Hi, we need a new robot for the kid-size humanoid soccer league. It's a two-legged player that walks, kicks, falls over and gets up again by itself, from its front or its back. We build about 20 a year in the lab, some for the team and the rest for gait and vision experiments and for teaching, so people will open it, rewire it and break it. It plays indoors on carpet. The league wants it under 600 mm standing, and at that height each foot has to stay inside 140 x 90 mm. Aim for 4.4 kg. It has to stand and kick on one leg, and drop its hips by at least 110 mm with the trunk upright and both soles flat. The head should look 70 degrees down for the ball at its feet, and 100 degrees to either side.

Our chargers and supplies are for 11.1 V, so stay with that. I want 0.28 h of play at 80 W average, which is a half plus warm-up. The battery must come out by hand at half-time, without tools, and a damaged arm or leg must come off in the pit with a screwdriver. Our existing PC vision code has to run on board, with wireless to the referee's computer. No gripping hands needed: the arms push it up from the floor, and hold a 60 g ball between them for a throw-in. A handler must be able to grab it off the field with one hand.

Cost matters in the middle way: spend where it buys performance, and nowhere else. We have the usual prototype workshop with machining, sheet work, several kinds of 3D printing and a bench for electronics. Outside we can get casting, moulding, extrusion, circuit boards, finishing and catalogue robot parts.

# The design

## What the body has to carry

At 4.4 kg the robot weighs 43 N. Four cases size it:

- **Crouch on both legs:** 21.6 N on each leg, with the hips 110 mm down.
- **One-leg stand:** 43 N on one foot, while trunk and free leg hang to one side of the standing hip.
- **Getting up:** about half the weight on two stretched arms.
- **Falls:** several in a match, on carpet, in any direction.

Twenty robots a year won't pay for moulds or dies, so every shape must come from standard stock, a printer or a catalogue.

## A leg that crouches without tipping the trunk

The hip axis is 298 mm above the floor and the ankle axis 37 mm. Both options below have that length and drop 110 mm at 4.4 kg. I take a servo's continuous torque as a third of stall.

| Leg | Knee torque | Other joints |
|---|---|---|
| One knee, two links of 130 mm | 21.6 N × 106 mm = 2.3 N m | hip and ankle each turn 55° to keep trunk and sole level |
| Two parallelograms, cranks of 90 mm, a servo at each knee axis | 21.6 N × 83 mm = 1.8 N m each | hip and ankle hold still |

The servo I want stalls at 6.6 N m, so it has 2.2 N m to give. The single knee is over that and the parallelograms are under it. They cost one more servo and six passive axes per leg, but trunk and sole stay parallel by geometry.

Each knee turns 75°, which gives 2 × 90 × (1 − cos 75°) = 133 mm of crouch. A parallelogram weakens as it folds. The follower's pivots therefore lie 47 mm behind the crank's and 9 mm nearer the knee. At 75° the two links are still 21 mm apart; without the 9 mm they would be 12 mm apart. A follower that reacts a stalled knee servo takes 6.6 / 0.021 = about 314 N. Even if one side carries all of it, its bush sees 314 / (4 × 2) = 39 MPa, against 80 MPa for the dry polymer.

## Two sizes of servo

| Choice | Result |
|---|---|
| 22 large, 103 g | 8 × 38 = 304 g more than the mixed set |
| 22 small, 65 g, 4.0 N m stall | 1.3 N m continuous against 1.8 at the knee |
| 14 large in the legs, 8 small in arms and neck | chosen |

In getting up, each arm holds 10.8 N at up to 249 mm from the shoulder's pitch axis, or 2.7 N m. That is within the small servo's stall, but only for seconds. Every servo turns its bracket straight from its horn, with no outside gear. At stall a leg horn's eight screws take 6.6 / (8 × 0.0085) = 97 N each; the hip yaw horn has four, which take twice that.

## Hips and ankles

Hip yaw, roll and pitch meet at one point, which keeps the gait mathematics short. The roll servo lies behind the pitch servo, so the foot reaches 71 mm behind the ankle and 53 mm ahead.

I don't hang the leg on the yaw servo's output. A standing leg pushes up and tilts, and a lifted leg pulls down, so a plain thrust washer would do half the job. A crossed roller ring, 30 × 41 × 5 mm, takes all three. The yaw horn has no centre screw and slides on its spline, so the servo passes torque only.

At the front of each roll axis a hub floats 0.8 mm on its stub. The folded yoke's span can then be a little out without straining the servo.

## Trunk, pack and wiring

From the bottom up come the yaw servos, the battery tray, the pack and the power board. Controller and PC sit on either side of a rear bulkhead. The pack lies across the trunk, 1 mm from the hip axis fore and aft. It slides out through the left side once its plug is pulled and two hook-and-loop straps are opened. The rear cover is metal, so it has an opening behind the PC's aerial, shut by a plastic pane.

All servos stalled draw 14 × 4 + 8 × 2.8 = 78 A. A 40 A main fuse opens first, ahead of the 90 A pack. Eleven servo chains have a 5 A fuse each. The legs' leads are 3.5 mm over the braid and bend at 11.2 mm radius. A lead that crosses a joint is clipped, tied or strapped on both sides of it.

## What each family is made of

| Pieces | Material and process | What it asks of the shape |
|---|---|---|
| Frame, links, soles | aluminium 5052-H32, laser-cut, mostly folded, 1.5 to 3 mm | open channels; bearing seats reamed after folding |
| Yaw disc and housing, roll hubs | aluminium 6061-T6, turned | bearing seats cut in one chucking |
| Pivot and follower stubs | aluminium 7075-T6, turned | flange, pilot and journal on one axis |
| Roll stubs | stainless 303, turned | journal and pilot in one collet |
| Leg guards, foot covers | ABS, filament-printed at 20% infill | a flat face to print on |
| Paddles, head shells | PA12, powder-printed | openings that let the powder out |
| Mask, eyes | resin, printed | supports on the hidden side |
| Chest cover | ABS sheet, bent hot | one roll, no double curve |

Milling the channels from solid would turn most of the block into chips. The 3 mm sheet is for the hip and ankle yokes. The shoulder yokes, neck bracket and handle are 2.5 mm.

## Grabbing it, and falling

A channel-shaped bar stands 100 mm behind the hip axis, with 21 mm for fingers between it and the trunk. It also meets the floor before the rear cover does. Printed guards wrap the legs, and the shin guards slide inside the thigh guards in a crouch.

## Building and mending

Servos are centred first, then the cross blocks, cranks, followers and knee plates are joined into legs. The trunk closes round its servos and boards, the head and covers follow, and the limbs and leg guards go on last. A leg comes off with 15 screws, three plugs and a strap; an arm with 16 screws, one plug and a strap.

## Check against the brief

The model that follows still has the 2 Ah pack, which must change before release.

| Target | Verdict |
|---|---|
| Under 600 mm | met: 566 mm |
| Foot inside 140 × 90 mm | met: 126 × 75 mm, with the yoke's rear screws |
| 4.4 kg | missed: estimated at 4.8 kg with prints counted solid. Leg guards and foot covers are 0.37 kg of that. Their 20% infill saves less than 0.8 × 0.37 = 0.30 kg, as the skins stay solid, so the robot stays above 4.5 kg, and the larger pack adds 0.05 kg. The prints must be weighed, then proven in falls; would you accept what is still over 4.4 kg? |
| Crouch 110 mm | travel met: 133 mm. Holding it isn't shown: at 4.8 kg each knee takes 23.5 N × 87 mm = 2.0 N m, within a tenth of the 2.2 N m I assume, so the servo's continuous torque must be measured before release |
| Stand and kick on one leg | to be tested: hip roll needs an estimated 2.1 N m with the trunk upright, barely under 2.2, so it should lean over the foot |
| Look 70° down, 100° aside | met: 80° and 120° |
| 0.28 h at 80 W | missed: 22.2 Wh / 80 W = 0.278 h down to empty cells, with nothing in reserve. Play takes 0.28 × 80 / 11.1 = 2.02 Ah, and a fifth of the charge should stay in lithium polymer cells, so the pack must hold 2.02 / 0.8 = 2.53 Ah. At the same length and depth that pack is 23 × 2.53 / 2 = 29 mm high, 6 mm more than the 2 Ah one. Only about 4 mm is free between the power board's wires and the neck servo, and the pack's top would pass the fold in the trunk's sides. Fold, shoulders and neck therefore have to move up, for which 34 mm is left under 600 mm, and the left window, covers and leads there have to be laid out anew. The run time is then still to be tested |
| Walk on carpet; get up from front and back; survive falls | to be tested |
| Pack out without tools | met only with the 2 Ah pack, which passes 1 mm under the left window's top edge; the larger one would stand 5 mm over that edge, so the window must be raised, with room for swollen cells, and then tried by hand |
| Limb off with a screwdriver | met: 15 cross-head screws for a leg, 16 for an arm |
| Hold a 60 g ball for a throw-in | to be tested: 0.6 N at about 0.19 m is only 0.11 N m, but the grip between the paddles is unproven |
| PC code and wireless on board | met in layout, with an Atom board and WLAN; the code's frame rate and the radio range to be tested |
| Grab with one hand | to be tested: 90 mm of bar with 21 mm of finger room; its strength in falls is unproven |
| 11.1 V supply | met for chargers: three cells, 11.1 V nominal. Full, they give 3 × 4.2 = 12.6 V, over the servos' 12 V; the servos' maker must allow that, or their rail needs a regulator |
| Cost | not costed; to be priced before release |

Weak spots that stay open:

- The thigh guards stand about 2 mm apart when the legs are parallel. The robot has to stand with its hips rolled slightly out, and roll further before it turns a leg. The gait must keep to that, or the inner cheeks must get thinner.
- Forearms can reach the trunk within their joint ranges, so software must keep them apart.
- In a one-leg kick the centre of mass lies close to the sole's edge. Without active balance it tips. That balance must be proven, or the sole must grow within its 140 × 90 mm.
- The face stands about 3 mm ahead of the chest and can strike first in a forward fall. The chest needs a bumper that reaches the floor before it.
- The main fuse holder's rating at 40 A must be confirmed before boards are ordered.

design.py (build123d, millimetres) builds the pieces and their assembly, and ends with product, the parts list, where each made piece names the folder of its shop programs. Its other words: bodies: what moves as one, the first standing still; joins: how the copies of a body hold; joints: a tree, each at 0 in the pose drawn; loops: pins that close a linkage; cables: drawn only; order: each copy with the way it comes from, and how far; show: about six seconds of the product at work; yearly: how many are made in a year; spec: the ratings, loads, sizes and flows of such a product; drives: what moves each axis; tools: tool points with their payload; balances: it walks, flies, swims or balances. Part 1 of 4:

FILE: design.py
"""Junior (2012): a kid-size soccer humanoid with 22 bus servos and parallelogram legs.

The robot faces -y and its left is +x."""

import functools
import math
from collections import defaultdict, namedtuple

from build123d import *


# ---------------------------------------------------------------- stock and threads
STOUT, THICK, THIN = 2.5, 2, 1.5  # sheet; the inner bend radius is one thickness
M2, M2_CLEAR, M2_SUNK, M2_CORE = 2, 2.2, 4.5, 1.6
M2_5, M2_5_CLEAR, M2_5_SUNK = 2.5, 3.1, 5.6  # black screws that lie flush in the trunk's sides
M3, M3_CLEAR = 3, 3.4
TAPPING_PILOT, TAPPING_CLEAR, INSERT_HOLE = 1.7, 2.4, 3
CLINCH_HOLE, CLINCH_SHANK, CLINCH_BODY = 4.2, 0.9, (6.3, 1.5)  # self-clinching nuts and standoffs, M2.5 and M3
LEAD_IN, SLIP = 0.3, 0.02  # SLIP comes off a pilot or journal
FORK_PLAY = 0.1  # on each side of what a folded fork is screwed to; the screws close it

# ---------------------------------------------------------------- servos: the axis is z, the case runs toward +x
SOCKET_ASIDE, SOCKET_ALONG = 5.5, 5  # a leg servo's two sockets lie side by side on its tail, and their leads leave in opposite ways along the axis
Servo = namedtuple("Servo", "name nose tail half_wide half_high corner holes horn_d horn_high horn_pcd horn_eye stub waist sockets")
LEG = Servo("Leg", 12, 39, 16, 19.5, 10, [(x, y) for x in (14, 27) for y in (-12, 12)], 22, 5.5, 17, 9.5, 3.8, 0.5,
            [Plane((39, s * SOCKET_ASIDE, s * SOCKET_ALONG), (0, -s, 0), (1, 0, 0)) for s in (-1, 1)])  # Kondo KRS-6003HV
ARM = Servo("Arm", 11, 32, 16, 16.5, 8, [(x, y) for x in (-7, 28) for y in (-12, 12)], 19, 4, 14, 8, 3.2, 0,
            [Plane((19, 16 * s, 0), (s, 0, 0), (0, s, 0)) for s in (-1, 1)])  # Kondo KRS-4014SHV
HORN_GAP, HORN_ROOM, HORN_LEAD, WAIST_WIDE = 0.3, 1, 0.6, 19  # HORN_LEAD: the chamfer that leads a fork onto horn, hub and case
HUB_FLOAT = 0.6  # a free hub slides on its stub: it lies this far in while the fork goes on, and the screws draw it out to the cheek
HUB_WASHER, HUB_PLAY = (7, 0.8), 0.1  # screwed to the stub's end, in a recess of the hub, where no fork shuts the hub in
HUB_STUB_D, OUTPUT_GEAR = 5, (14, -8, -5)
SPLINE_D, SPLINE_TEETH, SPLINE_ROOT, SHAFT_D, SHAFT_DEEP = 6, 12, -2, 8, 9
HORN_RECESS, HORN_WEB, SERVO_THREAD = 1.7, 0.8, 6

# ---------------------------------------------------------------- leads: each is a piece of its own, with a plug at both ends
PLUG, SOCKET_DEEP, PLUG_GRIP = [(4.5, -2.5), (4.5, 1.5), (3.5, 2.5)], 5, 0.01  # keyed by its two bevels; a socket is PLUG_GRIP tight on each side
PLUG_HEAD, PLUG_HEEL, PLUG_EDGE = (9, 14, 4.5), 3.5, 1  # of an angled plug: it starts PLUG_HEEL behind the contacts, and the lead leaves its far end
COUPLER, COUPLER_LONG, COUPLER_NOSE = (10, 4.5), (18, 8), (8, 2.6, 10)  # an extension lead's socket, and the grip and nose of the plug in it
BAND, BAND_ASIDE = (9, 0.5), 4  # a hook-and-loop strap round the case and over its plugs
CORE = 1.35  # 22 AWG in silicone; three of them lie in a circle of 2.9
SLEEVED, FLAT_LEAD = 3.5, CORE  # three cores in braid, and side by side; a flat lead is bunched in the same braid where a clip grips it
USB_LEAD, POWER_WIRE, THIN_LEAD, SIGNAL_WIRE = 3.5, 4.5, 1.5, 1.2  # POWER_WIRE is 12 AWG
CLIP_WIDE, CLIP_THICK, CLIP_REACH, CABLE_TIE = 6.4, 0.6, 6.5, (2.5, 1)
LOOM_WIDE, LOOM_BASE, LOOM_REACH = 3 * SLEEVED, 2, 9  # a leg's three leads lie side by side in a flat clip, whose base lifts them over the horn's screws
CLIP_RISE, TIE_ASIDE = CLIP_THICK + SLEEVED / 2, 3
LOOM_SLEEVE = (7, 4, 27, 25)  # outside and bore, where it starts along the ankle's loop, and its length
BEND = 3.2  # a lead's least radius, in diameters

# ---------------------------------------------------------------- legs
HIP_X, ANKLE_Z = 45, 37
CRANK_LONG, KNEE_GAP = 90, 33
PIVOT = (-3, -24)  # the crank's pivot from the hip axis, as y and z
FOLLOW = (47, -9)  # the follower's pivots from the crank's
REAR_PIVOT = (PIVOT[0] + FOLLOW[0], PIVOT[1] + FOLLOW[1])
KNEE_Z = ANKLE_Z - PIVOT[1] + CRANK_LONG + KNEE_GAP / 2
HIP_Z = 2 * KNEE_Z - ANKLE_Z
SHIM_THICK, SHIM_SPAN = 2.5, (10, 31)
LINK_IN = LEG.half_high + SHIM_THICK + FORK_PLAY  # half the room between the two sides of a crank
LINK_OUT = LINK_IN + THICK
PLATE_IN = LEG.half_high + LEG.horn_high
PLATE_OUT = PLATE_IN + THICK
CRANK_FRONT, CRANK_WEB, CRANK_WINDOW = 20, (2, 49), (30, 29, 23)
CRANK_SIDE = [(16, 6, 2), (16, 32, 2), (4, 35, 3), (4, 52, 3), (8, 57, 3), (8, 98, 7), (-6, 98, 5), (-16, 84, 4)]
FOLLOWER_WIDE, FOLLOWER_END, FOLLOWER_HOLE = 10.5, 7, (3.4, 70)
TIE_D, TIE_AT, TIE_THREAD, TIE_DRILLED = 5, (14, 32), 5, 6.5
Bush = namedtuple("Bush", "bore seat long flange_d flange")
PIVOT_BUSH, ROLL_BUSH = Bush(4, 5.5, 3, 9.5, 0.75), Bush(5, 7, 5, 11, 1)  # dry polymer, 80 MPa standing: 640 N and 1400 N
BUSH_OVERSIZE = 0.03  # of its bore and of its outside, which is pressed into a reamed seat
E_CLIP, E_GROOVE, E_LAND = (7, 0.6, 2.7), (3.2, 0.65), 1  # DIN 6799 3.2: outside, thickness and mouth
STUB_FLANGE, STUB_THICK, STUB_PCD, STUB_PILOT = 14.5, 2, 10, 5
KNEE_SIDE = [(-13, 26, 10), (-3, 33, 8), (28, 33, 6), (56, 17, 6)]
KNEE_WINDOW = [(14, 7, 2), (36, 7, 2), (36, 14, 2), (25, 22, 2), (14, 22, 2)]
KNEE_SLOT = (25, 23, 5)
ROCKER_HUB, ROCKER_BOSS, BRIDGE_WIDE, BRIDGE_IN, BRIDGE_RADIUS = 12.5, 9, 8, 17, 4
ROCKER_WINDOW = [(14, -11, 2), (8, -24, 2), (38, -29, 1.5)]
CROSS_FRONT, CROSS_DEEP, CROSS_TONGUE, CROSS_WINDOW = 21, 33, 8, (25, 10, -19)
CROSS_OUT = LEG.half_high + FORK_PLAY + THICK
ANKLE_WINDOW, ANKLE_STEPS = (26, 18, -23), [(1, -34.5), (7, -36.5), -39]  # the opening for the ankle's loom; over it the top rises in steps: x and z where each ends
CROSS_REAR, CROSS_RELIEF = 29, -6  # the relief is room for the rocker's bridge
ROLL_Y = 43.5  # middle of the roll servo, behind the pitch axis
ROLL_FACE = ROLL_Y + LEG.half_high
CLAMP_SPAN, CLAMP_TIP, CLAMP_SCREWS = (-8, -CROSS_DEEP), 16.5, [(y, z) for y in (20, 25.5) for z in (-12, -29)]
CLAMP_WINDOW = (43, -20.5, 22, 13)
YOKE_THICK, YOKE_RADIUS = 3, 4
YOKE_HIGH, YOKE_FRONT, YOKE_TONGUE, YOKE_HALF = 34, 31, 13, 18
YOKE_REAR = ROLL_FACE + LEG.horn_high + YOKE_THICK
YOKE_KINK, YOKE_SLOPE, YOKE_FLARE = 50, 30, (-21, -15)
YOKE_CLIP = (LOOM_REACH, 14.3)  # the screw of the leg leads' clip
ROLL_STUB_COLLAR, ROLL_STUB_PILOT, ROLL_FLOAT = (11, 1), (4.5, 1.7), 0.8  # the hub slides on the stub, so the yoke's span may be out by ROLL_FLOAT
ROLL_STUB_LONG = YOKE_FRONT - YOKE_THICK - CROSS_FRONT - ROLL_FLOAT
ROLL_HUB_THICK = ROLL_STUB_LONG - ROLL_STUB_COLLAR[1] - ROLL_BUSH.flange
YAW_BORE, YAW_D, YAW_WIDE, YAW_SHOULDERS = 30, 41, 5, (33.5, 38)  # crossed roller ring, about 50 N m of tilt standing
HOUSING_D, YAW_LIP, HOUSING_SCREWS = 52, 1, (46.5, 65)  # the screws' circle, and their angle to either side of the servo
YAW_STACK = THIN + YAW_WIDE + THIN  # from the yoke's back to the trunk's floor
YAW_NIP = 0.2  # housing and disc stop this far short of the rings' faces, so that the screws clamp both rings
YAW_FLOAT = 0.4  # the screws draw the horn this far off the end of its spline

# ---------------------------------------------------------------- feet
PAD_THICK, SOLE_HALF, SOLE_TOE, SOLE_HEEL, SOLE_CORNER = 1, 37.5, 53, 71, (17, 12)
SOLE_SCREWS = [(x, y) for x in (-13, 13) for y in (-10, 16, 42)]
COVER_HIGH, COVER_BEVEL, COVER_BLEND, COVER_SKIRT = 9, (5, 7), 2.5, (1.6, 1.6)  # the skirt's depth and wall
SOLE_INSET = COVER_SKIRT[1] + 0.3
COVER_SCREWS = [(x, y) for x in (-26, 26) for y in (-20, 52)]

# ---------------------------------------------------------------- guards: y and z from the knee axis, z along the crank
GUARD_IN, GUARD_PANEL, GUARD_EDGE, GUARD_ENDS = 31.5, 3, 4.5, (-25, 135)  # the cheeks' inner face, the front panel, and the radius all round a cheek
GUARD_FRONT, LOBE_IN, LOBE_REACH = CRANK_FRONT + GUARD_PANEL, 29.5, 10  # the lobes beside the knee stand further in than the cheeks, up to this z
GUARD_FLOOR = 2.2  # of the pocket that lightens each cheek from the inside
GUARD_SCREWS = [(x, 44.5) for x in (-15, 15)]
GUARD_ARCH, THIGH_HOLE = (22, 7), (-12, 63)  # half the arch's width, and its corners' radius; a small hole in each of the thigh's cheeks
GUARD_HOOK, GUARD_RIB = (22, 4, 1.5, 3.5), (22.4, 26, 58, 74)  # wide, neck, tongue and lap behind the crank's web; x and z of the ribs on the crank's edges
# notch, arch and step: z of the panel's edges. profile and pocket: corners of a cheek and of its hollow.
# rows: the outside of a cheek at each y, as x at the knee's end, z and x of the crest, and x at the far end; the thigh's crest is a crease, and the shin's a crown
Guard = namedtuple("Guard", "notch arch step profile rows pocket")
THIGH = Guard(5.5, 51, 82,
              [(-GUARD_FRONT, 2, 12), (-12, -15.5, 12), (9, -15.5, 12), (10, 7, 2), (36, 6, 8), (39.5, 40, 30), (44, 82, 14), (13, 114, 40), (-7, 123, 14), (-GUARD_FRONT, 112, 12)],
              [(-25, 35, 59, 36, 34), (-19, 37.7, 56, 39.3, 36), (-8, 39.3, 51, 41.7, 36.8), (10, 40.5, 42, 43.5, 38), (30, 42, 32, 44, 39.5), (50, 43, 22, 44.3, 41)],
              [(-17, 13, 5), (32, 13, 4), (38, 79, 8), (10, 109, 6), (-2, 109, 4), (-2, 77, 6), (-17, 77, 5)])
SHIN = Guard(-0.5, 48.5, 80,
             [(-GUARD_FRONT, -3, 12), (-11, -15.5, 12), (9, -15.5, 15), (20, 6, 12), (52, 31, 14), (55, 86, 14), (22, 113, 40), (-3, 123, 18), (-GUARD_FRONT, 113, 14)],
             [(-25, 35, 55, 36, 34), (-19, 37.3, 55, 39, 36), (-8, 38, 55, 40.2, 37), (10, 36.3, 55, 38.7, 36.3), (32, 35.3, 55, 36.7, 35), (60, 35, 55, 36, 35)],
             [(-17, 13, 5), (20, 13, 6), (47, 34, 8), (50, 84, 8), (19, 109, 20), (-2, 116, 4), (-2, 75, 6), (-17, 75, 5)])
CREASE_FLANK, CREASE_BLEND = (14, 0.85), 6  # each flank leaves the thigh's crease toward this run and this share of its fall
SQUAT_REBATE = [(10.5, 0), (60, 0), (60, 110), (33, 110), (-1, 46, 8), (10.5, 11)]  # in a squat the shin's cheek slides into it
SQUAT_FLOOR = ((36.6, 0, 45), (1, -0.05, 0.035))  # a point of the rebate's floor, and its normal

# ---------------------------------------------------------------- trunk: z from the top of its floor
FLOOR_Z = HIP_Z + YOKE_HIGH + YAW_STACK + THICK
TRUNK_HALF, TRUNK_FRONT, TRUNK_FOOT, TRUNK_BACK, TRUNK_KINK, TRUNK_HIGH, TRUNK_LEAN = 66, -26, 52, 66, 73, 119, 15
TOP_FRONT, TOP_LEDGE, TOP_HALF = -6, 39, 52
SIDE_FRONT, SIDE_LIFT, SIDE_CHAMFER = TRUNK_FRONT - 1, 1, 18
SIDE_ARCH = [(-15, SIDE_LIFT), (-15, 9, 3), (20, 9, 3), (20, SIDE_LIFT)]
SHOULDER_WINDOW = [(-21, 6, 2), (-12, 6, 2), (-12, 28, 2), (-21, 16, 3)]
OPENING_Y, OPENING_Z = (-17, 21), (18, 69.5)  # the tall opening in each side, before the pack's end and the yaw servo
RIGHT_WINDOWS = [[(OPENING_Y[u], OPENING_Z[v], 2) for u, v in ((0, 0), (1, 0), (1, 1), (0, 1))], [(28, 29, 2), (45, 45, 3), (46, 65, 3), (28, 65, 2)]]
LEFT_WINDOWS = [[*RIGHT_WINDOWS[0][:2], (28, 26, 3), (43, 26, 3), (45, OPENING_Z[1], 3), RIGHT_WINDOWS[0][3]]]  # it runs on to the rear, for the pack's lead and for fingers on its plug
LIP_HALF, LIP_DEEP = 58, 9.5
FLOOR_TABS, FLOOR_TAB_HIGH, FLOOR_SCREW_Z, FLOOR_EAR = [(TRUNK_FRONT, -17), (23, 36)], 11, 6.5, 15
FLOOR_WAY, WAY_HIGH, WAY_WIDE, TIE_HOLE = (29, 48), 8, 14, 3.2  # a leg's leads are tied to the floor and leave under bulkhead and rear cover
FLOOR_SCREWS = [((a + b) / 2, FLOOR_SCREW_Z) for a, b in FLOOR_TABS]
TOP_SCREWS = [(44, y) for y in (4, 58)]
LEDGE_NOTCH, DRIVER_HOLE = (20, 34, 44), 4  # room to pull the shoulder servo's upper plug, and the way to the tray's rear screws
TOP_WAYS, TOP_GROMMET, GROMMET_LIP = [(-28.5, 52), (28.5, 52)], (14, 17, 20), 1.5  # bore, groove and flange; a servo plug passes
SWITCH_AT, SWITCH_HOLE = (0, 57.3), (19.2, 12.9)
WALL_Y, WALL_HALF, WALL_SHOULDER, WALL_FOOT, WALL_NECK, WALL_FLANGE, FLOOR_REAR = 41, 50, 104, 22, 13, 9.5, 52.5
WALL_SCREW_Y, WALL_SCREW_X = 46.5, (16, 7)
WALL_WINDOWS = [(0, 85, 72, 22), (-33, 42, 30, 38), (24, 45, 50, 46)]
BACK_SLOPE = math.degrees(math.atan2(TRUNK_BACK - TRUNK_FOOT, TRUNK_KINK - SIDE_LIFT))
BACK_FLANGE, BACK_SPAN, BACK_SCREWS = 13, (3, 68), [(8.5, 9), (8.5, 62)]
VENT, VENT_PITCH, VENT_COUNT, PORT_WINDOW = (28, 3), 8, 9, (86, 40, 19)
VENTS = [(k - (VENT_COUNT - 1) / 2) * VENT_PITCH for k in range(VENT_COUNT)]
RADIO_UP, RADIO_WINDOW, RADIO_LAP = 42, (96, 44), 5  # the rear cover is of plastic behind the host's aerial
CHEST_FOOT, CHEST_LEAN, CHEST_STRAIGHT, CHEST_RADIUS, CHEST_SWEEP = (-29.5, 3), 5, 69, 48.5, 63
CHEST_SKIN, CHEST_HALF = 1.5, (66.5, 71, 60)  # at the foot, at the start of the curve and at the top
CHEST_SPAN, CHEST_SCREWS = (10, 66), [(-22, 24), (-22, 60)]  # its flanges lie behind the sides' front posts
CHEST_WINDOW = (28, 35, 46, 50)
HANDLE_Y, HANDLE_BAR, HANDLE_FLANGE, HANDLE_GRIP = 100, (110, 124), 13, 45  # the bar is a channel over twice HANDLE_GRIP
HANDLE_CHEEK = [(40.5, 47, 5), (40.5, 3, 5), (52, 3, 8)]  # y, and the distance up the leaning side
HANDLE_WINDOW = [(57, 18, 2), (82, 37, 3), (82, 45, 3), (60, 41, 3)]
HANDLE_SCREWS = [(46, 9), (46, 38), (52, 27)]
PACK, PACK_Y = (105, 34, 23), 1  # three-cell pack of 2 Ah
TRAY_HALF, TRAY_LIP, TRAY_PAD, PAD, CUSHION = 58.5, 26, 2, (114, 30), (96, 21, 3)  # foam lies under and over the pack, and on both lips to their top
TRAY_Z = 2 * LEG.half_high + SHIM_THICK  # on shims, so that the yaw servos' stubs end 0.7 under the tray's face
TRAY_WIDE, PACK_FOOT = PACK[1] + 2 * CUSHION[2] + 2 * THICK, THICK + TRAY_PAD
STRAP, STRAP_SLOT, STRAP_UP, STRAP_LAP = (10, 0.8), (2.5, 11), 12.5, 24  # the slots pass the hook-and-loop ends, 2 thick
STRAP_BAR = PACK[0] / 2 + STRAP[1]
XT90, XT90_FLANGE, XT90_PITCH, XT90_PINS, XT90_DEEP, XT90_GRIP = (10.5, 21), (13, 38, 3), 31, 11, 11, 16  # the pack's socket and plug
SOCKET_AT, SOCKET_BACK, SOCKET_FOOT, SOCKET_SCREWS = (36, 35.5, 47), 8, 16, [(20, 52), (27, 60)]
PAD_NOTCH, PACK_SQUEEZE = 5, 0.5  # the pad under the shelf is squeezed by a quarter, and holds the pack down
SHELF_Z = TRAY_Z + PACK_FOOT + PACK[2] + TRAY_PAD - PACK_SQUEEZE
SHELF_HALF, SHELF_WING, SHELF_TAB, SHELF_SCREWS = 57.5, 46.5, (26, 48), [(x, z) for x in (-20, 20) for z in (52, 57.5)]
STANDOFF_LONG, BOARD_THICK = 6, 1.6
HOST, HOST_Z, HOST_HOLES = (100, 96), 56, [(x, z) for x in (-45, 45) for z in (-43, 43)]
CONTROL, CONTROL_AT, BOARD_INSET = (46, 58), (-34, 42), 4
POWER, POWER_STEM, POWER_Y = (116, 28), (48, 21), -18  # it lies behind the chest plate, and its stem reaches under the neck
POWER_HOLES = [(s * x, y) for x, y in ((52, -10), (20, 10)) for s in (-1, 1)]
CONTROL_SOCKETS = {"link": (7, 25), "serial": (-5, 25), "inertial": (5, -24.5), "gyro": (-9.5, -24.5)}
POWER_SOCKETS = {"left arm": (52, 7), "right arm": (-52, 7), "neck": (40.5, 7), "link": (-31.5, 10.3), "host": (-28, 2.5), "switch": (29, 7), "pack": (0, 30)}
LEG_CHAINS, CHAIN_PITCH, CHAIN_Y = ("knee", "hip", "ankle"), 11.5, -10.5  # their sockets hang under the board's front edge, from right to left, with those of the yaw servos in the middle
LEG_SOCKETS = {s: {chain: (s * (k + 0.5) * CHAIN_PITCH, CHAIN_Y) for k, chain in enumerate(("yaw", *LEG_CHAINS[::s]))} for s in (-1, 1)}
PACK_PITCH, PACK_HOLE, MAIN_FUSE_AT = 12, 3.75, (0, 2.5)
PACK_HOLES = [(POWER_SOCKETS["pack"][0] + s * PACK_PITCH / 2, POWER_SOCKETS["pack"][1]) for s in (-1, 1)]
SOCKET_HIGH, BRANCH_HIGH = 6, 16  # of a signal socket, and of a servo lead's socket with its straight plug
SENSOR, SENSOR_AT, SENSOR_PITCH = (23, 18), (46, 29), 16

# ---------------------------------------------------------------- arms
SHOULDER_Y, SHOULDER_UP = 8, 25.5  # the pitch axis, up the leaning side
ROLL_OUT, ROLL_DOWN, SHOULDER_HALF, CHEEK_END = 25, 10, 11, 10.5
CHEEK_IN = ARM.half_high + ARM.horn_high
CHEEK_OUT = CHEEK_IN + THIN
UPPER_ARM, ARM_SPACER, ARM_CLAMP_FROM = 77, (4, 6), 24  # the spacer is a hexagon: across its flats, and long
ARM_CLAMP_END = (UPPER_ARM - ARM_SPACER[1]) / 2
ARM_SPACERS = [(y, z) for y in (-12, 12) for z in (-11, 11)]
STRUT_OUT, STRUT_LONG, STRUT_EDGE = 20, 160, 5
STRUT_WINDOWS = [[(12, -18, 3), (12, -79, 3)], [(12, -94, 3), (12, -120), (9.5, -149, 2)]]
PADDLE_HALF, PADDLE_WALL, PADDLE_EDGE, PADDLE_CORNER, PADDLE_CROWN = 27.5, 2, 6.5, 9, 160
PADDLE_BACK = (31, -68, 570)  # its crest, the crest's height and its radius along the arm
PADDLE_RIM = [(10, -162, 7), (-3, -112, 30), (-8, -93, 10), (-31, -72, 7), (-8, -23, 20), (-13, 3, 9), (1, 15, 12), (7, 39, 7)]
PADDLE_BRIDGE = (-68, -116)
PADDLE_BOSS, PADDLE_SCREWS = 6.5, [(y, z) for y in (-15.5, 15.5) for z in (-30, -125)]
THUMB_BLEND = 1.5  # at the knob's root
THUMB, THUMB_Y, THUMB_KNOB = [(-10, -71), (-33, -76), (-41, -100), (-19, -115), (3, -107)], (-19, 18), (-22, -89, 16, 12)

# ---------------------------------------------------------------- neck and head: y and z from the pitch axis
NECK_AHEAD, NECK_HIGH, NECK_FLANGE = 15, 30, (16, 32, 17)  # the chin clears the trunk at any yaw and pitch
HEAD_CENTRE, HEAD_HALF, HEAD_TALL, HEAD_WALL, HEAD_RIM, HEAD_SEAM = (10, 19), 43.5, 52, 2, -16.5, 16
NAPE = [(20, HEAD_RIM - 1), (38, 4, 12), (66, 8), (66, HEAD_RIM - 1)]
HEAD_SCREW, HEAD_BOSS = (31, 47), 8
LENS_Z, LENS_D, LENS_HOLE, LENS_FRONT = 31.5, 14.5, 15.5, -31
MASK_TIP, MASK_V, MASK_CHEEK, MASK_JAW, MASK_CHIN = (35.5, 30), 16, (29.5, 8), (11.5, -2), -11
MASK_SUNK, MASK_FLANGE, MASK_BACK, MASK_HOLLOW = 0.8, 2.5, -6, 29  # beyond x = MASK_HOLLOW it is solid back to MASK_BACK, so that its edge is square
MASK_LIP = 0.4  # radius on the rim of the mask's opening, which would run out to a knife edge at the temples
EYE_IN, EYE_OUT, EYE_BELLY = (6, 18), (29.5, 27.5), [(28.5, 17), (19, 9.5), (10.5, 12)]
CAMERA_Y, CAMERA_WEB, CAMERA_SCREWS = -3, (18.5, 35), [(x, z) for x in (-10, 10) for z in (23, 31)]  # front of the bracket's web
CAMERA_PLATE = [(18, 20, 2), (28.5, 31, 3), (28.5, 42, 4), (8, 55, 4)]
CAMERA_BOARD, CAMERA_HOLES, CAMERA_STAND = (32, 24), [(x, LENS_Z + 8) for x in (-13, 13)], 2.4
CAMERA_TAB, CAMERA_CLIP_Y = (10.5, 18), 13  # half the width and the end of the tab that carries the lead's clip
CAMERA_TOP = CAMERA_WEB[1] + 2 * THICK
CAMERA_LEAD_Z = CAMERA_TOP + CLIP_RISE
FACE_SCREWS = [(-24.5, 39), (24.5, 39), (0, 50)]


# ================================================================ sketching and folding
def outline(*corners):
    """A face through the corners (x, y) or (x, y, radius)."""
    spots = [Vector(c[0], c[1]) for c in corners]
    arcs = []
    for k, (corner, spot) in enumerate(zip(corners, spots)):
        if len(corner) == 2:
            arcs.append([spot])
            continue
        back, ahead = (spots[k - 1] - spot).normalized(), (spots[(k + 1) % len(spots)] - spot).normalized()
        half, r = math.radians(back.get_angle(ahead)) / 2, corner[2]
        middle = spot + (back + ahead).normalized() * (r / math.sin(half) - r)
        arcs.append([spot + back * (r / math.tan(half)), middle, spot + ahead * (r / math.tan(half))])
    edges = []
    for arc, following in zip(arcs, arcs[1:] + arcs[:1]):
        if len(arc) == 3:
            edges.append(Edge.make_three_point_arc(*arc))
        if (arc[-1] - following[0]).length > 1e-6:
            edges.append(Edge.make_line(arc[-1], following[0]))
    return upward(Face(Wire(edges)))


def upward(face):
    return face if face.normal_at().Z > 0 else -face


def shrunk(face, inset):
    return upward(Face(face.outer_wire().offset_2d(-inset))) if inset else face


def both_sides(*half):
    """Corners with their mirror images across the second axis."""
    return [*half, *((-c[0], *c[1:]) for c in reversed(half) if c[0])]


def lever(*circles):
    """The face round circles (x, y, radius), given counter-clockwise."""
    lines = []
    for (x, y, r), (u, v, s) in zip(circles, circles[1:] + circles[:1]):
        turn = math.atan2(v - y, u - x) - math.acos((r - s) / math.hypot(u - x, v - y))
        out = Vector(math.cos(turn), math.sin(turn))
        lines.append((Vector(x, y) + out * r, Vector(u, v) + out * s))
    edges = []
    for (a, b), (c, _) in zip(lines, lines[1:] + lines[:1]):
        edges += [Edge.make_line(a, b), Edge.make_tangent_arc(b, b - a, c)]
    return upward(Face(Wire(edges)))


def window(x, y, wide, high, r=2):
    return outline(*((x + u * wide / 2, y + v * high / 2, r) for u, v in ((-1, -1), (1, -1), (1, 1), (-1, 1))))


def way(degrees):
    return math.cos(math.radians(degrees)), math.sin(math.radians(degrees))


def ring(pcd, count=8, first=0, about=(0, 0)):
    return [(about[0] + pcd / 2 * c, about[1] + pcd / 2 * s) for c, s in (way(first + 360 * k / count) for k in range(count))]


def setback(angle, t, r=None):
    """From a bend's outer corner to the start of its radius."""
    return (t + (r or t)) * math.tan(math.radians(angle / 2))


def wall(plane, face, t):
    """A flat of sheet; the plane is its outer face."""
    extrude(plane * face, t, dir=-plane.z_dir)


def cut_out(plane, faces, t):
    for face in faces:
        extrude(plane * face, t, dir=-plane.z_dir, mode=Mode.SUBTRACT)


def bend(plane, a, b, angle, t, r=None):
    """Folds the edge a-b of a flat away from its outer face; the flat lies to the left of a-b.
    Gives the outer face of the next flat, with x along the edge from b toward a, 0 at a, and y on from the end of the bend."""
    a, b = plane.from_local_coords(a), plane.from_local_coords(b)
    along, inward = (b - a).normalized(), -plane.z_dir
    axis = Axis(a + inward * (t + (r or t)), along)
    revolve(Face(Wire.make_polygon([a, b, b + inward * t, a + inward * t])), axis, angle)
    normal = plane.z_dir.rotate(Axis((0, 0, 0), along), angle)
    return Plane(axis.position + normal * (t + (r or t)), -along, normal)


def holes(plane, spots, d, deep, sunk=None):
    with Locations(plane), Locations(*spots):
        if sunk:
            CounterSinkHole(d / 2, sunk / 2, deep, 90)
        else:
            Hole(d / 2, deep)


def horn_holes(plane, servo, t, about=(0, 0), count=8, first=0):
    holes(plane, ring(servo.horn_pcd, count, first, about), M2_CLEAR, t)
    holes(plane, [about], servo.horn_eye, t)


def stub_holes(plane, about):
    holes(plane, [about], STUB_PILOT, THICK, STUB_PILOT + 2 * LEAD_IN)
    holes(plane, ring(STUB_PCD, 4, 45, about), M2, THICK)


def side_plane(x):
    """Looks toward +x; sketched in y and z."""
    return Plane.YZ.offset(x)


def front_plane(y):
    """Looks toward -y; sketched in x and z."""
    return Plane.XZ.offset(-y)


def rear_plane(y):
    """Looks toward +y; sketched in -x and z."""
    return Plane((0, y, 0), (-1, 0, 0), (0, 1, 0))


def under_plane(z):
    """Looks down; sketched in -x and y."""
    return Plane((0, 0, z), (-1, 0, 0), (0, 0, -1))


def turned(*corners):
    """A body of revolution about z from corners (radius, z)."""
    revolve(Plane.XZ * outline(*corners), Axis.Z)


LEANING = Plane((TRUNK_HALF, 0, TRUNK_KINK), (0, 1, 0), (way(TRUNK_LEAN)[0], 0, way(TRUNK_LEAN)[1]))  # outside of the trunk's upper left side
LEAN_LONG = (TRUNK_HIGH - TRUNK_KINK) / way(TRUNK_LEAN)[0]
BACK = Plane((0, TRUNK_FOOT, SIDE_LIFT), (-1, 0, 0), (0, way(BACK_SLOPE)[0], -way(BACK_SLOPE)[1]))  # outside of the rear cover
BACK_SCREWS_AT = [tuple(BACK.from_local_coords((0, up, -deep)))[1:] for deep, up in BACK_SCREWS]
CHEST = Plane((0, *CHEST_FOOT), (1, 0, 0), (0, -way(CHEST_LEAN)[0], -way(CHEST_LEAN)[1]))  # outside of the chest plate
SHOULDER_HOLES = [(SHOULDER_Y + x, SHOULDER_UP + y) for x, y in ARM.holes]
NECK_HOLES = [(y, SHOULDER_Y + x) for x, y in ARM.holes]
YAW_HOLES = [(HIP_X - x, y) for x, y in LEG.holes]
HANGING_HOLES = [(y, -x) for x, y in LEG.holes]
STANDING_HOLES = [(y, x) for x, y in LEG.holes]
HOUSING_HOLES = [(u * HOUSING_SCREWS[0] / 2 * way(HOUSING_SCREWS[1])[0], v * HOUSING_SCREWS[0] / 2 * way(HOUSING_SCREWS[1])[1]) for u in (-1, 1) for v in (-1, 1)]
SENSOR_HOLES = [(x, 0) for x in (-SENSOR_PITCH / 2, SENSOR_PITCH / 2)]


def board_holes(size):
    return [(u * (size[0] / 2 - BOARD_INSET), v * (size[1] / 2 - BOARD_INSET)) for u in (-1, 1) for v in (-1, 1)]


# ================================================================ legs
def cross_bracket(opening, *steps):
    """Holds the pitch servo of a hip or ankle and, behind it, the roll clamp. steps: corners of what its front has beyond the sides' depth."""
    side, front = side_plane(CROSS_OUT), front_plane(-CROSS_FRONT)
    start, flat, room = 2 * THICK - CROSS_FRONT, CROSS_OUT - 2 * THICK, LEG.horn_d / 2 + HORN_ROOM
    with BuildPart() as part:
        wall(side, outline((start, 0), (start, -CROSS_DEEP), (CROSS_REAR, -CROSS_DEEP, 2), (CROSS_REAR, CROSS_RELIEF, 2), (0, CROSS_RELIEF), (0, 0)), THICK)
        holes(side, [(0, 0)], 2 * room, THICK)
        holes(side, HANGING_HOLES + CLAMP_SCREWS, M2_CLEAR, THICK, M2_SUNK)
        bend(side, (start, 0), (start, -CROSS_DEEP), 90, THICK)
        mirror(about=Plane.YZ)
        wall(front, outline(*both_sides((flat, -CROSS_DEEP), (flat, 0), (CROSS_TONGUE, 0), (CROSS_TONGUE, CROSS_TONGUE, CROSS_TONGUE)), *steps), THICK)
        cut_out(front, [window(0, opening[2], *opening[:2])], THICK)
        holes(front, [(0, 0)], ROLL_STUB_PILOT[0], THICK, ROLL_STUB_PILOT[0] + 2 * LEAD_IN)
    return part.part


def make_cross_bracket():
    return cross_bracket(CROSS_WINDOW)


def make_ankle_bracket():
    ((first, low), (second, middle), high), edge = ANKLE_STEPS, CROSS_OUT - 2 * THICK - 1
    return cross_bracket(ANKLE_WINDOW, (-edge, -CROSS_DEEP), (-edge, low, 1), (first, low), (first, middle, 1), (second, middle), (second, high, 1), (edge, high, 1), (edge, -CROSS_DEEP))


def make_roll_clamp():
    """Ties the roll servo's horn face to the sides of the cross bracket."""
    side, rear = side_plane(LEG.half_high), rear_plane(ROLL_FACE + THICK)
    (top, bottom), start = CLAMP_SPAN, ROLL_FACE - THICK
    with BuildPart() as part:
        wall(side, outline((start, bottom), (start, top), (CLAMP_TIP, top, 2), (CLAMP_TIP, bottom, 2)), THICK)
        cut_out(side, [window(*CLAMP_WINDOW, 3)], THICK)
        holes(side, CLAMP_SCREWS, M2, THICK)
        bend(side, (start, bottom), (start, top), 90, THICK)
        mirror(about=Plane.YZ)
        flat = LEG.half_high - 2 * THICK
        wall(rear, outline(*both_sides((flat, bottom), (flat, top))), THICK)
        holes(rear, [(0, 0)], LEG.horn_d + 2 * HORN_ROOM, THICK)
        holes(rear, HANGING_HOLES, M2_CLEAR, THICK)
    return part.part


def make_roll_stub():
    """The journal at the front of a roll axis; its pilot sits in the cross bracket and its collar bears on z = 0."""
    (collar_d, collar), (pilot_d, deep), r = ROLL_STUB_COLLAR, ROLL_STUB_PILOT, (ROLL_BUSH.bore - SLIP) / 2
    pilot = (pilot_d - SLIP) / 2
    with BuildPart() as part:
        turned((M3 / 2, -deep), (pilot, -deep), (pilot, 0), (collar_d / 2, 0), (collar_d / 2, collar), (r, collar), (r, ROLL_STUB_LONG - LEAD_IN),
               (r - LEAD_IN, ROLL_STUB_LONG), (M3 / 2, ROLL_STUB_LONG))
    return part.part


def make_roll_hub():
    """Holds the roll bush, which is pressed in at the top; the yoke's front cheek is screwed to z = 0."""
    r, seat, top = LEG.horn_d / 2, ROLL_BUSH.seat / 2, ROLL_HUB_THICK
    with BuildPart() as part:
        turned((seat, 0), (r - HORN_LEAD, 0), (r, HORN_LEAD), (r, top), (seat + LEAD_IN, top), (seat, top - LEAD_IN))
        holes(Plane.XY, ring(LEG.horn_pcd), M2, top)
    return part.part


def make_rocker():
    """Sits on the pitch horn and carries the pivots of crank and follower."""
    side, half, top = side_plane(PLATE_OUT), BRIDGE_WIDE / 2, BRIDGE_IN - BRIDGE_RADIUS
    with BuildPart() as part:
        wall(side, lever((0, 0, ROCKER_HUB), (*PIVOT, ROCKER_BOSS), (*REAR_PIVOT, ROCKER_BOSS)), THICK)
        wall(side, outline((-half, 0), (half, 0), (half, top), (-half, top)), THICK)
        cut_out(side, [outline(*ROCKER_WINDOW)], THICK)
        horn_holes(side, LEG, THICK)
        stub_holes(side, PIVOT)
        stub_holes(side, REAR_PIVOT)
        bend(side, (half, top), (-half, top), 90, THICK, BRIDGE_RADIUS)
        mirror(about=Plane.YZ)
        wall(Plane.XY.offset(BRIDGE_IN + THICK), outline(*both_sides((PLATE_IN - BRIDGE_RADIUS, -half), (PLATE_IN - BRIDGE_RADIUS, half))), THICK)
    return part.part


def make_crank():
    """The driven link of thigh or shin, round its knee servo."""
    side, front = side_plane(LINK_OUT), front_plane(-CRANK_FRONT)
    (low, high), start = CRANK_WEB, 2 * THICK - CRANK_FRONT
    with BuildPart() as part:
        wall(side, outline((start, low), (0, low), (0, CRANK_SIDE[0][1]), *CRANK_SIDE), THICK)
        holes(side, [(0, 0)], LEG.horn_d + 2 * HORN_ROOM, THICK)
        holes(side, STANDING_HOLES, M2_CLEAR, THICK, M2_SUNK)
        holes(side, [(0, CRANK_LONG)], PIVOT_BUSH.seat, THICK, PIVOT_BUSH.seat + 2 * LEAD_IN)
        bend(side, (start, high), (start, low), 90, THICK)
        mirror(about=Plane.YZ)
        wall(front, outline(*both_sides((LINK_IN - THICK, low), (LINK_IN - THICK, high))), THICK)
        cut_out(front, [window(0, CRANK_WINDOW[2], *CRANK_WINDOW[:2], 3)], THICK)
        holes(front, GUARD_SCREWS, M2, THICK)
    return part.part


def make_servo_shim():
    top = Plane.XY.offset(SHIM_THICK)
    with BuildPart() as part:
        wall(top, window(0, sum(SHIM_SPAN) / 2, 2 * LEG.half_wide - 1, SHIM_SPAN[1] - SHIM_SPAN[0]), SHIM_THICK)
        holes(top, [(0, 0)], LEG.horn_d + 2 * HORN_ROOM, SHIM_THICK)
        holes(top, STANDING_HOLES, SHIM_THICK, SHIM_THICK)
    return part.part


def make_follower():
    top = Plane.XY.offset(THICK)
    with BuildPart() as part:
        with BuildSketch():
            Rectangle(FOLLOWER_WIDE, CRANK_LONG, align=(Align.CENTER, Align.MIN))
            with Locations((0, 0), (0, CRANK_LONG)):
                Circle(FOLLOWER_END)
        extrude(amount=THICK)
        holes(top, [(0, 0), (0, CRANK_LONG)], PIVOT_BUSH.seat, THICK, PIVOT_BUSH.seat + 2 * LEAD_IN)
        holes(top, [(0, y) for y in TIE_AT], M2_CLEAR, THICK, M2_SUNK)
        holes(top, [(0, FOLLOWER_HOLE[1])], FOLLOWER_HOLE[0], THICK)
    return part.part


def make_follower_tie():
    with BuildPart() as part:
        Cylinder(TIE_D / 2, 2 * LINK_IN)
        chamfer(part.edges().filter_by(GeomType.CIRCLE), LEAD_IN)
        for end in (Plane.XY.offset(LINK_IN), Plane.XY.offset(-LINK_IN)):
            holes(end, [(0, 0)], M2, TIE_THREAD)
            holes(end, [(0, 0)], M2_CORE, TIE_DRILLED)
    return part.part


def make_knee_plate():
    top = Plane.XY.offset(THICK)
    flipped = lambda corners: [(c[0], -c[1], c[2]) for c in reversed(corners)]
    with BuildPart() as part:
        wall(top, outline(*KNEE_SIDE, *flipped(KNEE_SIDE)), THICK)
        cut_out(top, [outline(*KNEE_WINDOW), outline(*flipped(KNEE_WINDOW)), window(KNEE_SLOT[0], 0, *KNEE_SLOT[1:], KNEE_SLOT[2] / 2)], THICK)
        for s in (-1, 1):
            horn_holes(top, LEG, THICK, (0, s * KNEE_GAP / 2))
            stub_holes(top, (FOLLOW[0], s * (KNEE_GAP / 2 + FOLLOW[1])))
    return part.part


STUB_JOURNAL = PIVOT_BUSH.bore - SLIP
STUB_LONG = PLATE_OUT - LINK_OUT - PIVOT_BUSH.flange + PIVOT_BUSH.long  # to the inner end of the bush
GROOVE_AT = STUB_LONG + 0.1
FOLLOWER_STUB_LONG = GROOVE_AT + E_GROOVE[1] + E_LAND


def stub(long):
    """The flange bears on z = 0; the pilot fills the plate and the journal passes the bush."""
    pilot, journal = (STUB_PILOT - SLIP) / 2, STUB_JOURNAL / 2
    turned((0, -long), (journal - LEAD_IN, -long), (journal, LEAD_IN - long), (journal, -THICK), (pilot, -THICK),
           (pilot, 0), (STUB_FLANGE / 2, 0), (STUB_FLANGE / 2, STUB_THICK), (0, STUB_THICK))
    holes(Plane.XY.offset(STUB_THICK), ring(STUB_PCD, 4, 45), M2_CLEAR, STUB_THICK)


def make_pivot_stub():
    """For a crank, which the cross bracket behind it keeps on the journal."""
    with BuildPart() as part:
        stub(STUB_LONG)
    return part.part


def make_follower_stub():
    """For a follower, which an E-clip keeps on the journal."""
    (d, wide), out = E_GROOVE, STUB_PILOT / 2
    with BuildPart() as part:
        stub(FOLLOWER_STUB_LONG)
        revolve(Plane.XZ * outline((d / 2, -GROOVE_AT - wide), (out, -GROOVE_AT - wide), (out, -GROOVE_AT), (d / 2, -GROOVE_AT)), Axis.Z, mode=Mode.SUBTRACT)
    return part.part


def yoke():
    """The fork of a roll axis, with its back at z = YOKE_HIGH; it is wide where the horn's torque twists it."""
    back, front, t, r = Plane.XY.offset(YOKE_HIGH), front_plane(-YOKE_FRONT), YOKE_THICK, YOKE_RADIUS
    tip, start, kink = (YOKE_TONGUE, -YOKE_TONGUE, YOKE_TONGUE), t + r - YOKE_FRONT, YOKE_KINK - setback(YOKE_SLOPE, t, r)
    slope = (YOKE_REAR - YOKE_KINK) / way(YOKE_SLOPE)[0] - setback(YOKE_SLOPE, t, r) - setback(90 - YOKE_SLOPE, t, r)
    with BuildPart() as part:
        wall(back, outline(*both_sides((YOKE_TONGUE, start), (YOKE_TONGUE, YOKE_FLARE[0], 4), (YOKE_HALF, YOKE_FLARE[1], 4), (YOKE_HALF, kink))), t)
        bend(back, (-YOKE_TONGUE, start), (YOKE_TONGUE, start), 90, t, r)
        wall(front, outline(*both_sides(tip, (YOKE_TONGUE, YOKE_HIGH - t - r))), t)
        slant = bend(back, (YOKE_HALF, kink), (-YOKE_HALF, kink), YOKE_SLOPE, t, r)
        wall(slant, outline((0, 0), (0, slope), (-2 * YOKE_HALF, slope), (-2 * YOKE_HALF, 0)), t)
        top = bend(slant, (0, slope), (-2 * YOKE_HALF, slope), 90 - YOKE_SLOPE, t, r).origin.Z
        wall(rear_plane(YOKE_REAR), outline(*both_sides(tip, (YOKE_TONGUE, 2, 4), (YOKE_HALF, 8, 4), (YOKE_HALF, top))), t)
        horn_holes(front, LEG, t)
        horn_holes(rear_plane(YOKE_REAR), LEG, t)
    return part.part


def make_hip_yoke():
    inside = under_plane(YOKE_HIGH - YOKE_THICK)
    with BuildPart() as part:
        add(yoke())
        holes(inside, ring(LEG.horn_pcd, 4, 45), M2_CLEAR, YOKE_THICK, M2_SUNK)
        holes(inside, [(0, 0)], LEG.horn_eye, YOKE_THICK)
        holes(rear_plane(YOKE_REAR), [YOKE_CLIP], M3, YOKE_THICK)
    return part.part


def make_ankle_yoke():
    with BuildPart() as part:
        add(yoke())
        holes(Plane.XY.offset(YOKE_HIGH), SOLE_SCREWS, M2, YOKE_THICK)
    return part.part


# The yaw bearing's pieces have z = 0 on the yoke's back. The horn has no centre screw and slides on its spline, so the servo bears torque only
DISC_FOOT, DISC_SEAT, DISC_TOP = THIN + YAW_NIP, YAW_STACK + THICK - LEG.horn_high - YAW_FLOAT, THIN + YAW_WIDE + YAW_LIP
DISC_RECESS = LEG.horn_d + 0.1
HOUSING_DEEP = YAW_WIDE - YAW_NIP


def make_yaw_disc():
    """Takes the yaw horn in its recess; the bearing's inner ring sits under its flange."""
    seat, flange, recess, under = YAW_BORE / 2, YAW_SHOULDERS[0] / 2, DISC_RECESS / 2, DISC_TOP - YAW_LIP
    with BuildPart() as part:
        turned((LEG.horn_eye / 2, DISC_FOOT), (seat - LEAD_IN, DISC_FOOT), (seat, DISC_FOOT + LEAD_IN), (seat, under), (flange, under), (flange, DISC_TOP),
               (recess + HORN_LEAD, DISC_TOP), (recess, DISC_TOP - HORN_LEAD), (recess, DISC_SEAT), (LEG.horn_eye / 2, DISC_SEAT))
        holes(Plane.XY, ring(LEG.horn_pcd, 4, 45), M2_CLEAR, DISC_SEAT)
    return part.part


def make_yaw_washer():
    """Between the yoke and the bearing's inner ring."""
    with BuildPart() as part:
        with BuildSketch():
            Circle(YAW_SHOULDERS[0] / 2)
        extrude(amount=THIN)
        holes(Plane.XY, [(0, 0)], LEG.horn_eye, THIN)
        holes(Plane.XY, ring(LEG.horn_pcd, 4, 45), M2_CLEAR, THIN)
    return part.part


def make_yaw_housing():
    """Hangs under the trunk's floor by screws from below; its lip clamps the bearing's outer ring against the cap."""
    seat, lip, foot, top = YAW_D / 2, YAW_SHOULDERS[1] / 2, THIN - YAW_LIP, THIN + HOUSING_DEEP
    with BuildPart() as part:
        turned((lip, foot), (HOUSING_D / 2, foot), (HOUSING_D / 2, top), (seat + LEAD_IN, top), (seat, top - LEAD_IN), (seat, THIN), (lip, THIN))
        holes(under_plane(foot), HOUSING_HOLES, M2_CLEAR, top, M2_SUNK)
    return part.part


def make_yaw_cap():
    """Between the housing and the floor; it shuts the outer ring in."""
    with BuildPart() as part:
        with BuildSketch():
            Circle(HOUSING_D / 2)
        extrude(amount=THIN)
        holes(Plane.XY, [(0, 0)], YAW_SHOULDERS[1], THIN)
        holes(Plane.XY, HOUSING_HOLES, M2_CLEAR, THIN)
    return part.part

def sole_outline(inset=0):
    (toe, heel), half, slant = SOLE_CORNER, SOLE_HALF - inset, inset * math.tan(math.radians(22.5))
    return outline(*both_sides((SOLE_HALF - toe - slant, inset - SOLE_TOE, 3), (half, toe - SOLE_TOE + slant, 3),
                               (half, SOLE_HEEL - heel - slant, 3), (SOLE_HALF - heel - slant, SOLE_HEEL - inset, 3)))


def make_sole():
    with BuildPart() as part:
        extrude(sole_outline(SOLE_INSET), THICK)
        holes(under_plane(0), SOLE_SCREWS + COVER_SCREWS, M2_CLEAR, THICK, M2_SUNK)
    return part.part


def make_sole_pad():
    with BuildPart() as part:
        extrude(sole_outline(SOLE_INSET), PAD_THICK)
        holes(Plane.XY, SOLE_SCREWS + COVER_SCREWS, 5, PAD_THICK)
    return part.part


def make_foot_cover():
    rise, run = COVER_BEVEL
    with BuildPart() as part:
        extrude(Pos(0, 0, -COVER_SKIRT[0]) * sole_outline(), COVER_SKIRT[0] + COVER_HIGH - rise)
        extrude(sole_outline(COVER_SKIRT[1]), -COVER_SKIRT[0], mode=Mode.SUBTRACT)
        loft([Pos(0, 0, COVER_HIGH - rise) * sole_outline(), Pos(0, 0, COVER_HIGH) * sole_outline(run)], ruled=True)
        for z in (COVER_HIGH, COVER_HIGH - rise):
            fillet(part.edges().filter_by_position(Axis.Z, z - 0.01, z + 0.01), COVER_BLEND)
        slot = both_sides((YOKE_TONGUE + 0.6, -YOKE_FRONT - 0.6), (YOKE_TONGUE + 0.6, YOKE_FLARE[0] - 1), (YOKE_HALF + 0.6, YOKE_FLARE[1] - 1), (YOKE_HALF + 0.6, YOKE_REAR - 3.5))
        extrude(outline(*slot), COVER_HIGH, mode=Mode.SUBTRACT)
        with BuildSketch():
            for s in (-1, 1):
                add(window(s * (YOKE_HALF + SOLE_HALF - 3) / 2, (COVER_SCREWS[0][1] + COVER_SCREWS[1][1]) / 2, SOLE_HALF - YOKE_HALF - 7, 60, 3))
        extrude(amount=COVER_HIGH - rise + 0.5, mode=Mode.SUBTRACT)
        holes(Plane.XY, COVER_SCREWS, INSERT_HOLE, 5)
    return part.part


def cheek_body(rows, creased):
    """All that lies inside a cheek's outer face, which is crowned, or falls away hollow to both sides of a crease."""
    (low, high), (run, share), sections = GUARD_ENDS, CREASE_FLANK, []
    for y, knee, level, top, far in rows:
        crest, ends = Vector(top, y, level), (Vector(knee, y, low), Vector(far, y, high))
        if creased:
            skin = [Edge.make_bezier(end, *2 * [crest + ((end.X - top) * share, 0, s * run)], crest) for s, end in zip((-1, 1), ends)]
        else:
            skin = [Edge.make_spline([ends[0], crest, ends[1]])]
        sections.append(Wire([*skin, *Wire.make_polygon([ends[1], (-10, y, high), (-10, y, low), ends[0]], close=False).edges()]))
    body = Solid.make_loft(sections)
    skins = body.faces().filter_by(lambda f: f.center().X > GUARD_IN)
    return body.fillet(CREASE_BLEND, [e for e in skins[0].edges() if e in skins[1].edges()]) if creased else body


def guard(size, creased=False):
    """A flat front between two thick cheeks, round a crank. It hooks behind the web at the knee end, and its ribs lie on the crank's edges beyond the screws."""
    front, reach, body = front_plane(-GUARD_FRONT), 150, cheek_body(size.rows, creased)
    (wide, neck, tongue, lap), (x0, x1, z0, z1), (arch, corner) = GUARD_HOOK, GUARD_RIB, GUARD_ARCH
    sill, behind = CRANK_WINDOW[2] - CRANK_WINDOW[1] / 2 + FORK_PLAY, THICK + FORK_PLAY - CRANK_FRONT
    between = outline((-CRANK_FRONT, -reach), (reach, -reach), (reach, reach), (-CRANK_FRONT, reach))
    lobe = outline((-GUARD_FRONT, -reach), (reach, -reach), (reach, LOBE_REACH), (-GUARD_FRONT, LOBE_REACH)) & Face(Wire.make_circle(GUARD_FRONT + 1))
    with BuildPart() as part:
        extrude(Plane.YZ * outline(*size.profile), reach)
        add(body, mode=Mode.INTERSECT)
        outside = part.faces().filter_by(lambda f: f.center().X > GUARD_IN)
        fillet([e for e in outside.edges() if sum(e in f.edges() for f in outside) == 1], GUARD_EDGE)
        pocket = Solid.extrude(Plane.YZ * outline(*size.pocket), (reach, 0, 0))
        add(pocket & Pos(-GUARD_FLOOR, 0, 0) * body, mode=Mode.SUBTRACT)
        extrude(Plane.YZ * between, LOBE_IN, mode=Mode.SUBTRACT)
        extrude(Plane.YZ * between.cut(lobe), GUARD_IN, mode=Mode.SUBTRACT)
        mirror(about=Plane.YZ)
        cut_out(front, [outline(*both_sides((arch, size.arch, corner), (arch, size.step, 4), (GUARD_IN, size.step), (GUARD_IN, reach))),
                        outline(*both_sides((LOBE_IN, -reach), (LOBE_IN, size.notch)))], GUARD_PANEL)
        extrude(Plane.YZ * outline((-CRANK_FRONT, sill), (behind, sill), (behind, sill - lap + HORN_LEAD), (behind + HORN_LEAD, sill - lap), (behind + tongue, sill - lap),
                                   (behind + tongue, sill + neck), (-CRANK_FRONT, sill + neck)), wide / 2, both=True)
        for s in (-1, 1):
            wall(rear_plane(2 * THICK - CRANK_FRONT), window(s * (x0 + x1) / 2, (z0 + z1) / 2, x1 - x0, z1 - z0, 1), 2 * THICK)
        holes(front, GUARD_SCREWS, TAPPING_CLEAR, GUARD_PANEL, M2_SUNK)
    return part.part


def make_thigh_guard():
    with BuildPart() as rebate:
        extrude(Plane.YZ * outline(*SQUAT_REBATE), HIP_X)
        split(bisect_by=Plane(SQUAT_FLOOR[0], z_dir=SQUAT_FLOOR[1]), keep=Keep.BOTTOM)
        mirror(about=Plane.YZ)
    with BuildPart() as part:
        add(guard(THIGH, creased=True))
        add(rebate.part, mode=Mode.SUBTRACT)
        holes(side_plane(0), [THIGH_HOLE], TAPPING_CLEAR, HIP_X)
    return part.part


def make_shin_guard():
    return guard(SHIN)


# ================================================================ trunk
def make_trunk_floor():
    top, under = Plane.XY, under_plane(-THICK)
    edge = TRUNK_HALF - 3 * THICK
    with BuildPart() as part:
        wall(top, outline((0, TRUNK_FRONT), (edge, TRUNK_FRONT), (edge, FLOOR_REAR, 3), (0, FLOOR_REAR)), THICK)
        with BuildSketch():
            with Locations((HIP_X, 0)):
                Circle(HOUSING_D / 2)
                Rectangle(HOUSING_D, 2 * FLOOR_EAR, mode=Mode.INTERSECT)
        extrude(amount=-THICK)
        for a, b in FLOOR_TABS:
            tab = bend(under, (-edge, b), (-edge, a), 90, THICK)
            wall(tab, outline((0, 0), (0, FLOOR_TAB_HIGH - THICK, 2), (a - b, FLOOR_TAB_HIGH - THICK, 2), (a - b, 0)), THICK)
            holes(side_plane(TRUNK_HALF - THICK), [((a + b) / 2, FLOOR_SCREW_Z)], CLINCH_HOLE, THICK)
        holes(top, [(HIP_X, 0)], LEG.horn_d + 2 * HORN_ROOM, THICK)
        holes(under, [(-x, y) for x, y in YAW_HOLES], M2_CLEAR, THICK, M2_SUNK)
        holes(top, [(SENSOR_AT[0] + x, SENSOR_AT[1]) for x, _ in SENSOR_HOLES], CLINCH_HOLE, THICK)
        holes(top, [(WALL_SCREW_X[0], WALL_SCREW_Y)], M3_CLEAR, THICK)
        holes(top, [(HIP_X + x, y) for x, y in HOUSING_HOLES], M2, THICK)
        holes(top, [(FLOOR_WAY[0] + s * (LOOM_WIDE + CABLE_TIE[1]) / 2, FLOOR_WAY[1]) for s in (-1, 1)], TIE_HOLE, THICK)
        mirror(about=Plane.YZ)
        lip = bend(top, (-LIP_HALF, TRUNK_FRONT), (LIP_HALF, TRUNK_FRONT), 90, THICK)
        wall(lip, outline((0, 0), (0, LIP_DEEP - 2 * THICK), (-2 * LIP_HALF, LIP_DEEP - 2 * THICK), (-2 * LIP_HALF, 0)), THICK)
    return part.part


def trunk_side(windows):
    side, start, (front, rear, deep) = side_plane(TRUNK_HALF), setback(TRUNK_LEAN, THICK), LEDGE_NOTCH
    kink, top = TRUNK_KINK - start, LEAN_LONG - setback(90 - TRUNK_LEAN, THICK)
    with BuildPart() as part:
        wall(side, outline((SIDE_FRONT, kink), (SIDE_FRONT, SIDE_LIFT, 2), *SIDE_ARCH, (TRUNK_FOOT, SIDE_LIFT, 3), (TRUNK_BACK, kink)), THICK)
        cut_out(side, [outline(*corners) for corners in windows], THICK)
        holes(side, FLOOR_SCREWS + BACK_SCREWS_AT + CHEST_SCREWS, M2_5_CLEAR, THICK, M2_5_SUNK)
        bend(side, (TRUNK_BACK, kink), (SIDE_FRONT, kink), TRUNK_LEAN, THICK)
        wall(LEANING, outline((SIDE_FRONT, start), (TRUNK_BACK, start), (TRUNK_BACK, top), (TOP_FRONT, top), (SIDE_FRONT, SIDE_CHAMFER, 6)), THICK)
        cut_out(LEANING, [outline(*SHOULDER_WINDOW)], THICK)
        holes(LEANING, [(SHOULDER_Y, SHOULDER_UP)], ARM.horn_d + 2 * HORN_ROOM, THICK)
        holes(LEANING, SHOULDER_HOLES, M2_CLEAR, THICK)
        holes(LEANING, HANDLE_SCREWS, CLINCH_HOLE, THICK)
        ledge = bend(LEANING, (TRUNK_BACK, top), (TOP_FRONT, top), 90 - TRUNK_LEAN, THICK).origin.X
        notch = [(TOP_LEDGE, rear, 1), (deep, rear, 2), (deep, front, 2), (TOP_LEDGE, front, 1)]
        wall(Plane.XY.offset(TRUNK_HIGH), outline((ledge, TOP_FRONT), (ledge, TRUNK_BACK), (TOP_LEDGE, TRUNK_BACK, 2), *notch, (TOP_LEDGE, TOP_FRONT, 2)), THICK)
        holes(Plane.XY.offset(TRUNK_HIGH), TOP_SCREWS, CLINCH_HOLE, THICK)
    return part.part


def make_trunk_side_left():
    return trunk_side(LEFT_WINDOWS)


def make_trunk_side_right():
    return mirror(trunk_side(RIGHT_WINDOWS), Plane.YZ)


TOP_HOLES = [(s * x, y) for s in (-1, 1) for x, y in TOP_SCREWS]
WALL_FOOT_HOLES, WALL_HEAD_HOLES = ([(-x, WALL_SCREW_Y), (x, WALL_SCREW_Y)] for x in WALL_SCREW_X)


def make_trunk_top():
    top = Plane.XY.offset(THICK)
    with BuildPart() as part:
        wall(top, outline(*both_sides((TOP_HALF, TOP_FRONT, 3), (TOP_HALF, TRUNK_BACK, 3))), THICK)
        cut_out(top, [window(*SWITCH_AT, *SWITCH_HOLE, 0.2)], THICK)
        holes(top, TOP_WAYS, TOP_GROMMET[1], THICK)
        holes(top, [(0, SHOULDER_Y)], ARM.horn_d + 2 * HORN_ROOM, THICK)
        holes(top, NECK_HOLES, M2_CLEAR, THICK)
        holes(top, TOP_HOLES + WALL_HEAD_HOLES, M3_CLEAR, THICK)
        holes(top, [(x, y) for x, y in TRAY_SCREWS if y > TOP_FRONT], DRIVER_HOLE, THICK)
    return part.part


FRONT_STANDOFFS = [(CONTROL_AT[0] + x, CONTROL_AT[1] + z) for x, z in board_holes(CONTROL)]
WALL_TOP = TRUNK_HIGH - FORK_PLAY
REAR_STANDOFFS = [(x, HOST_Z + z) for x, z in HOST_HOLES]
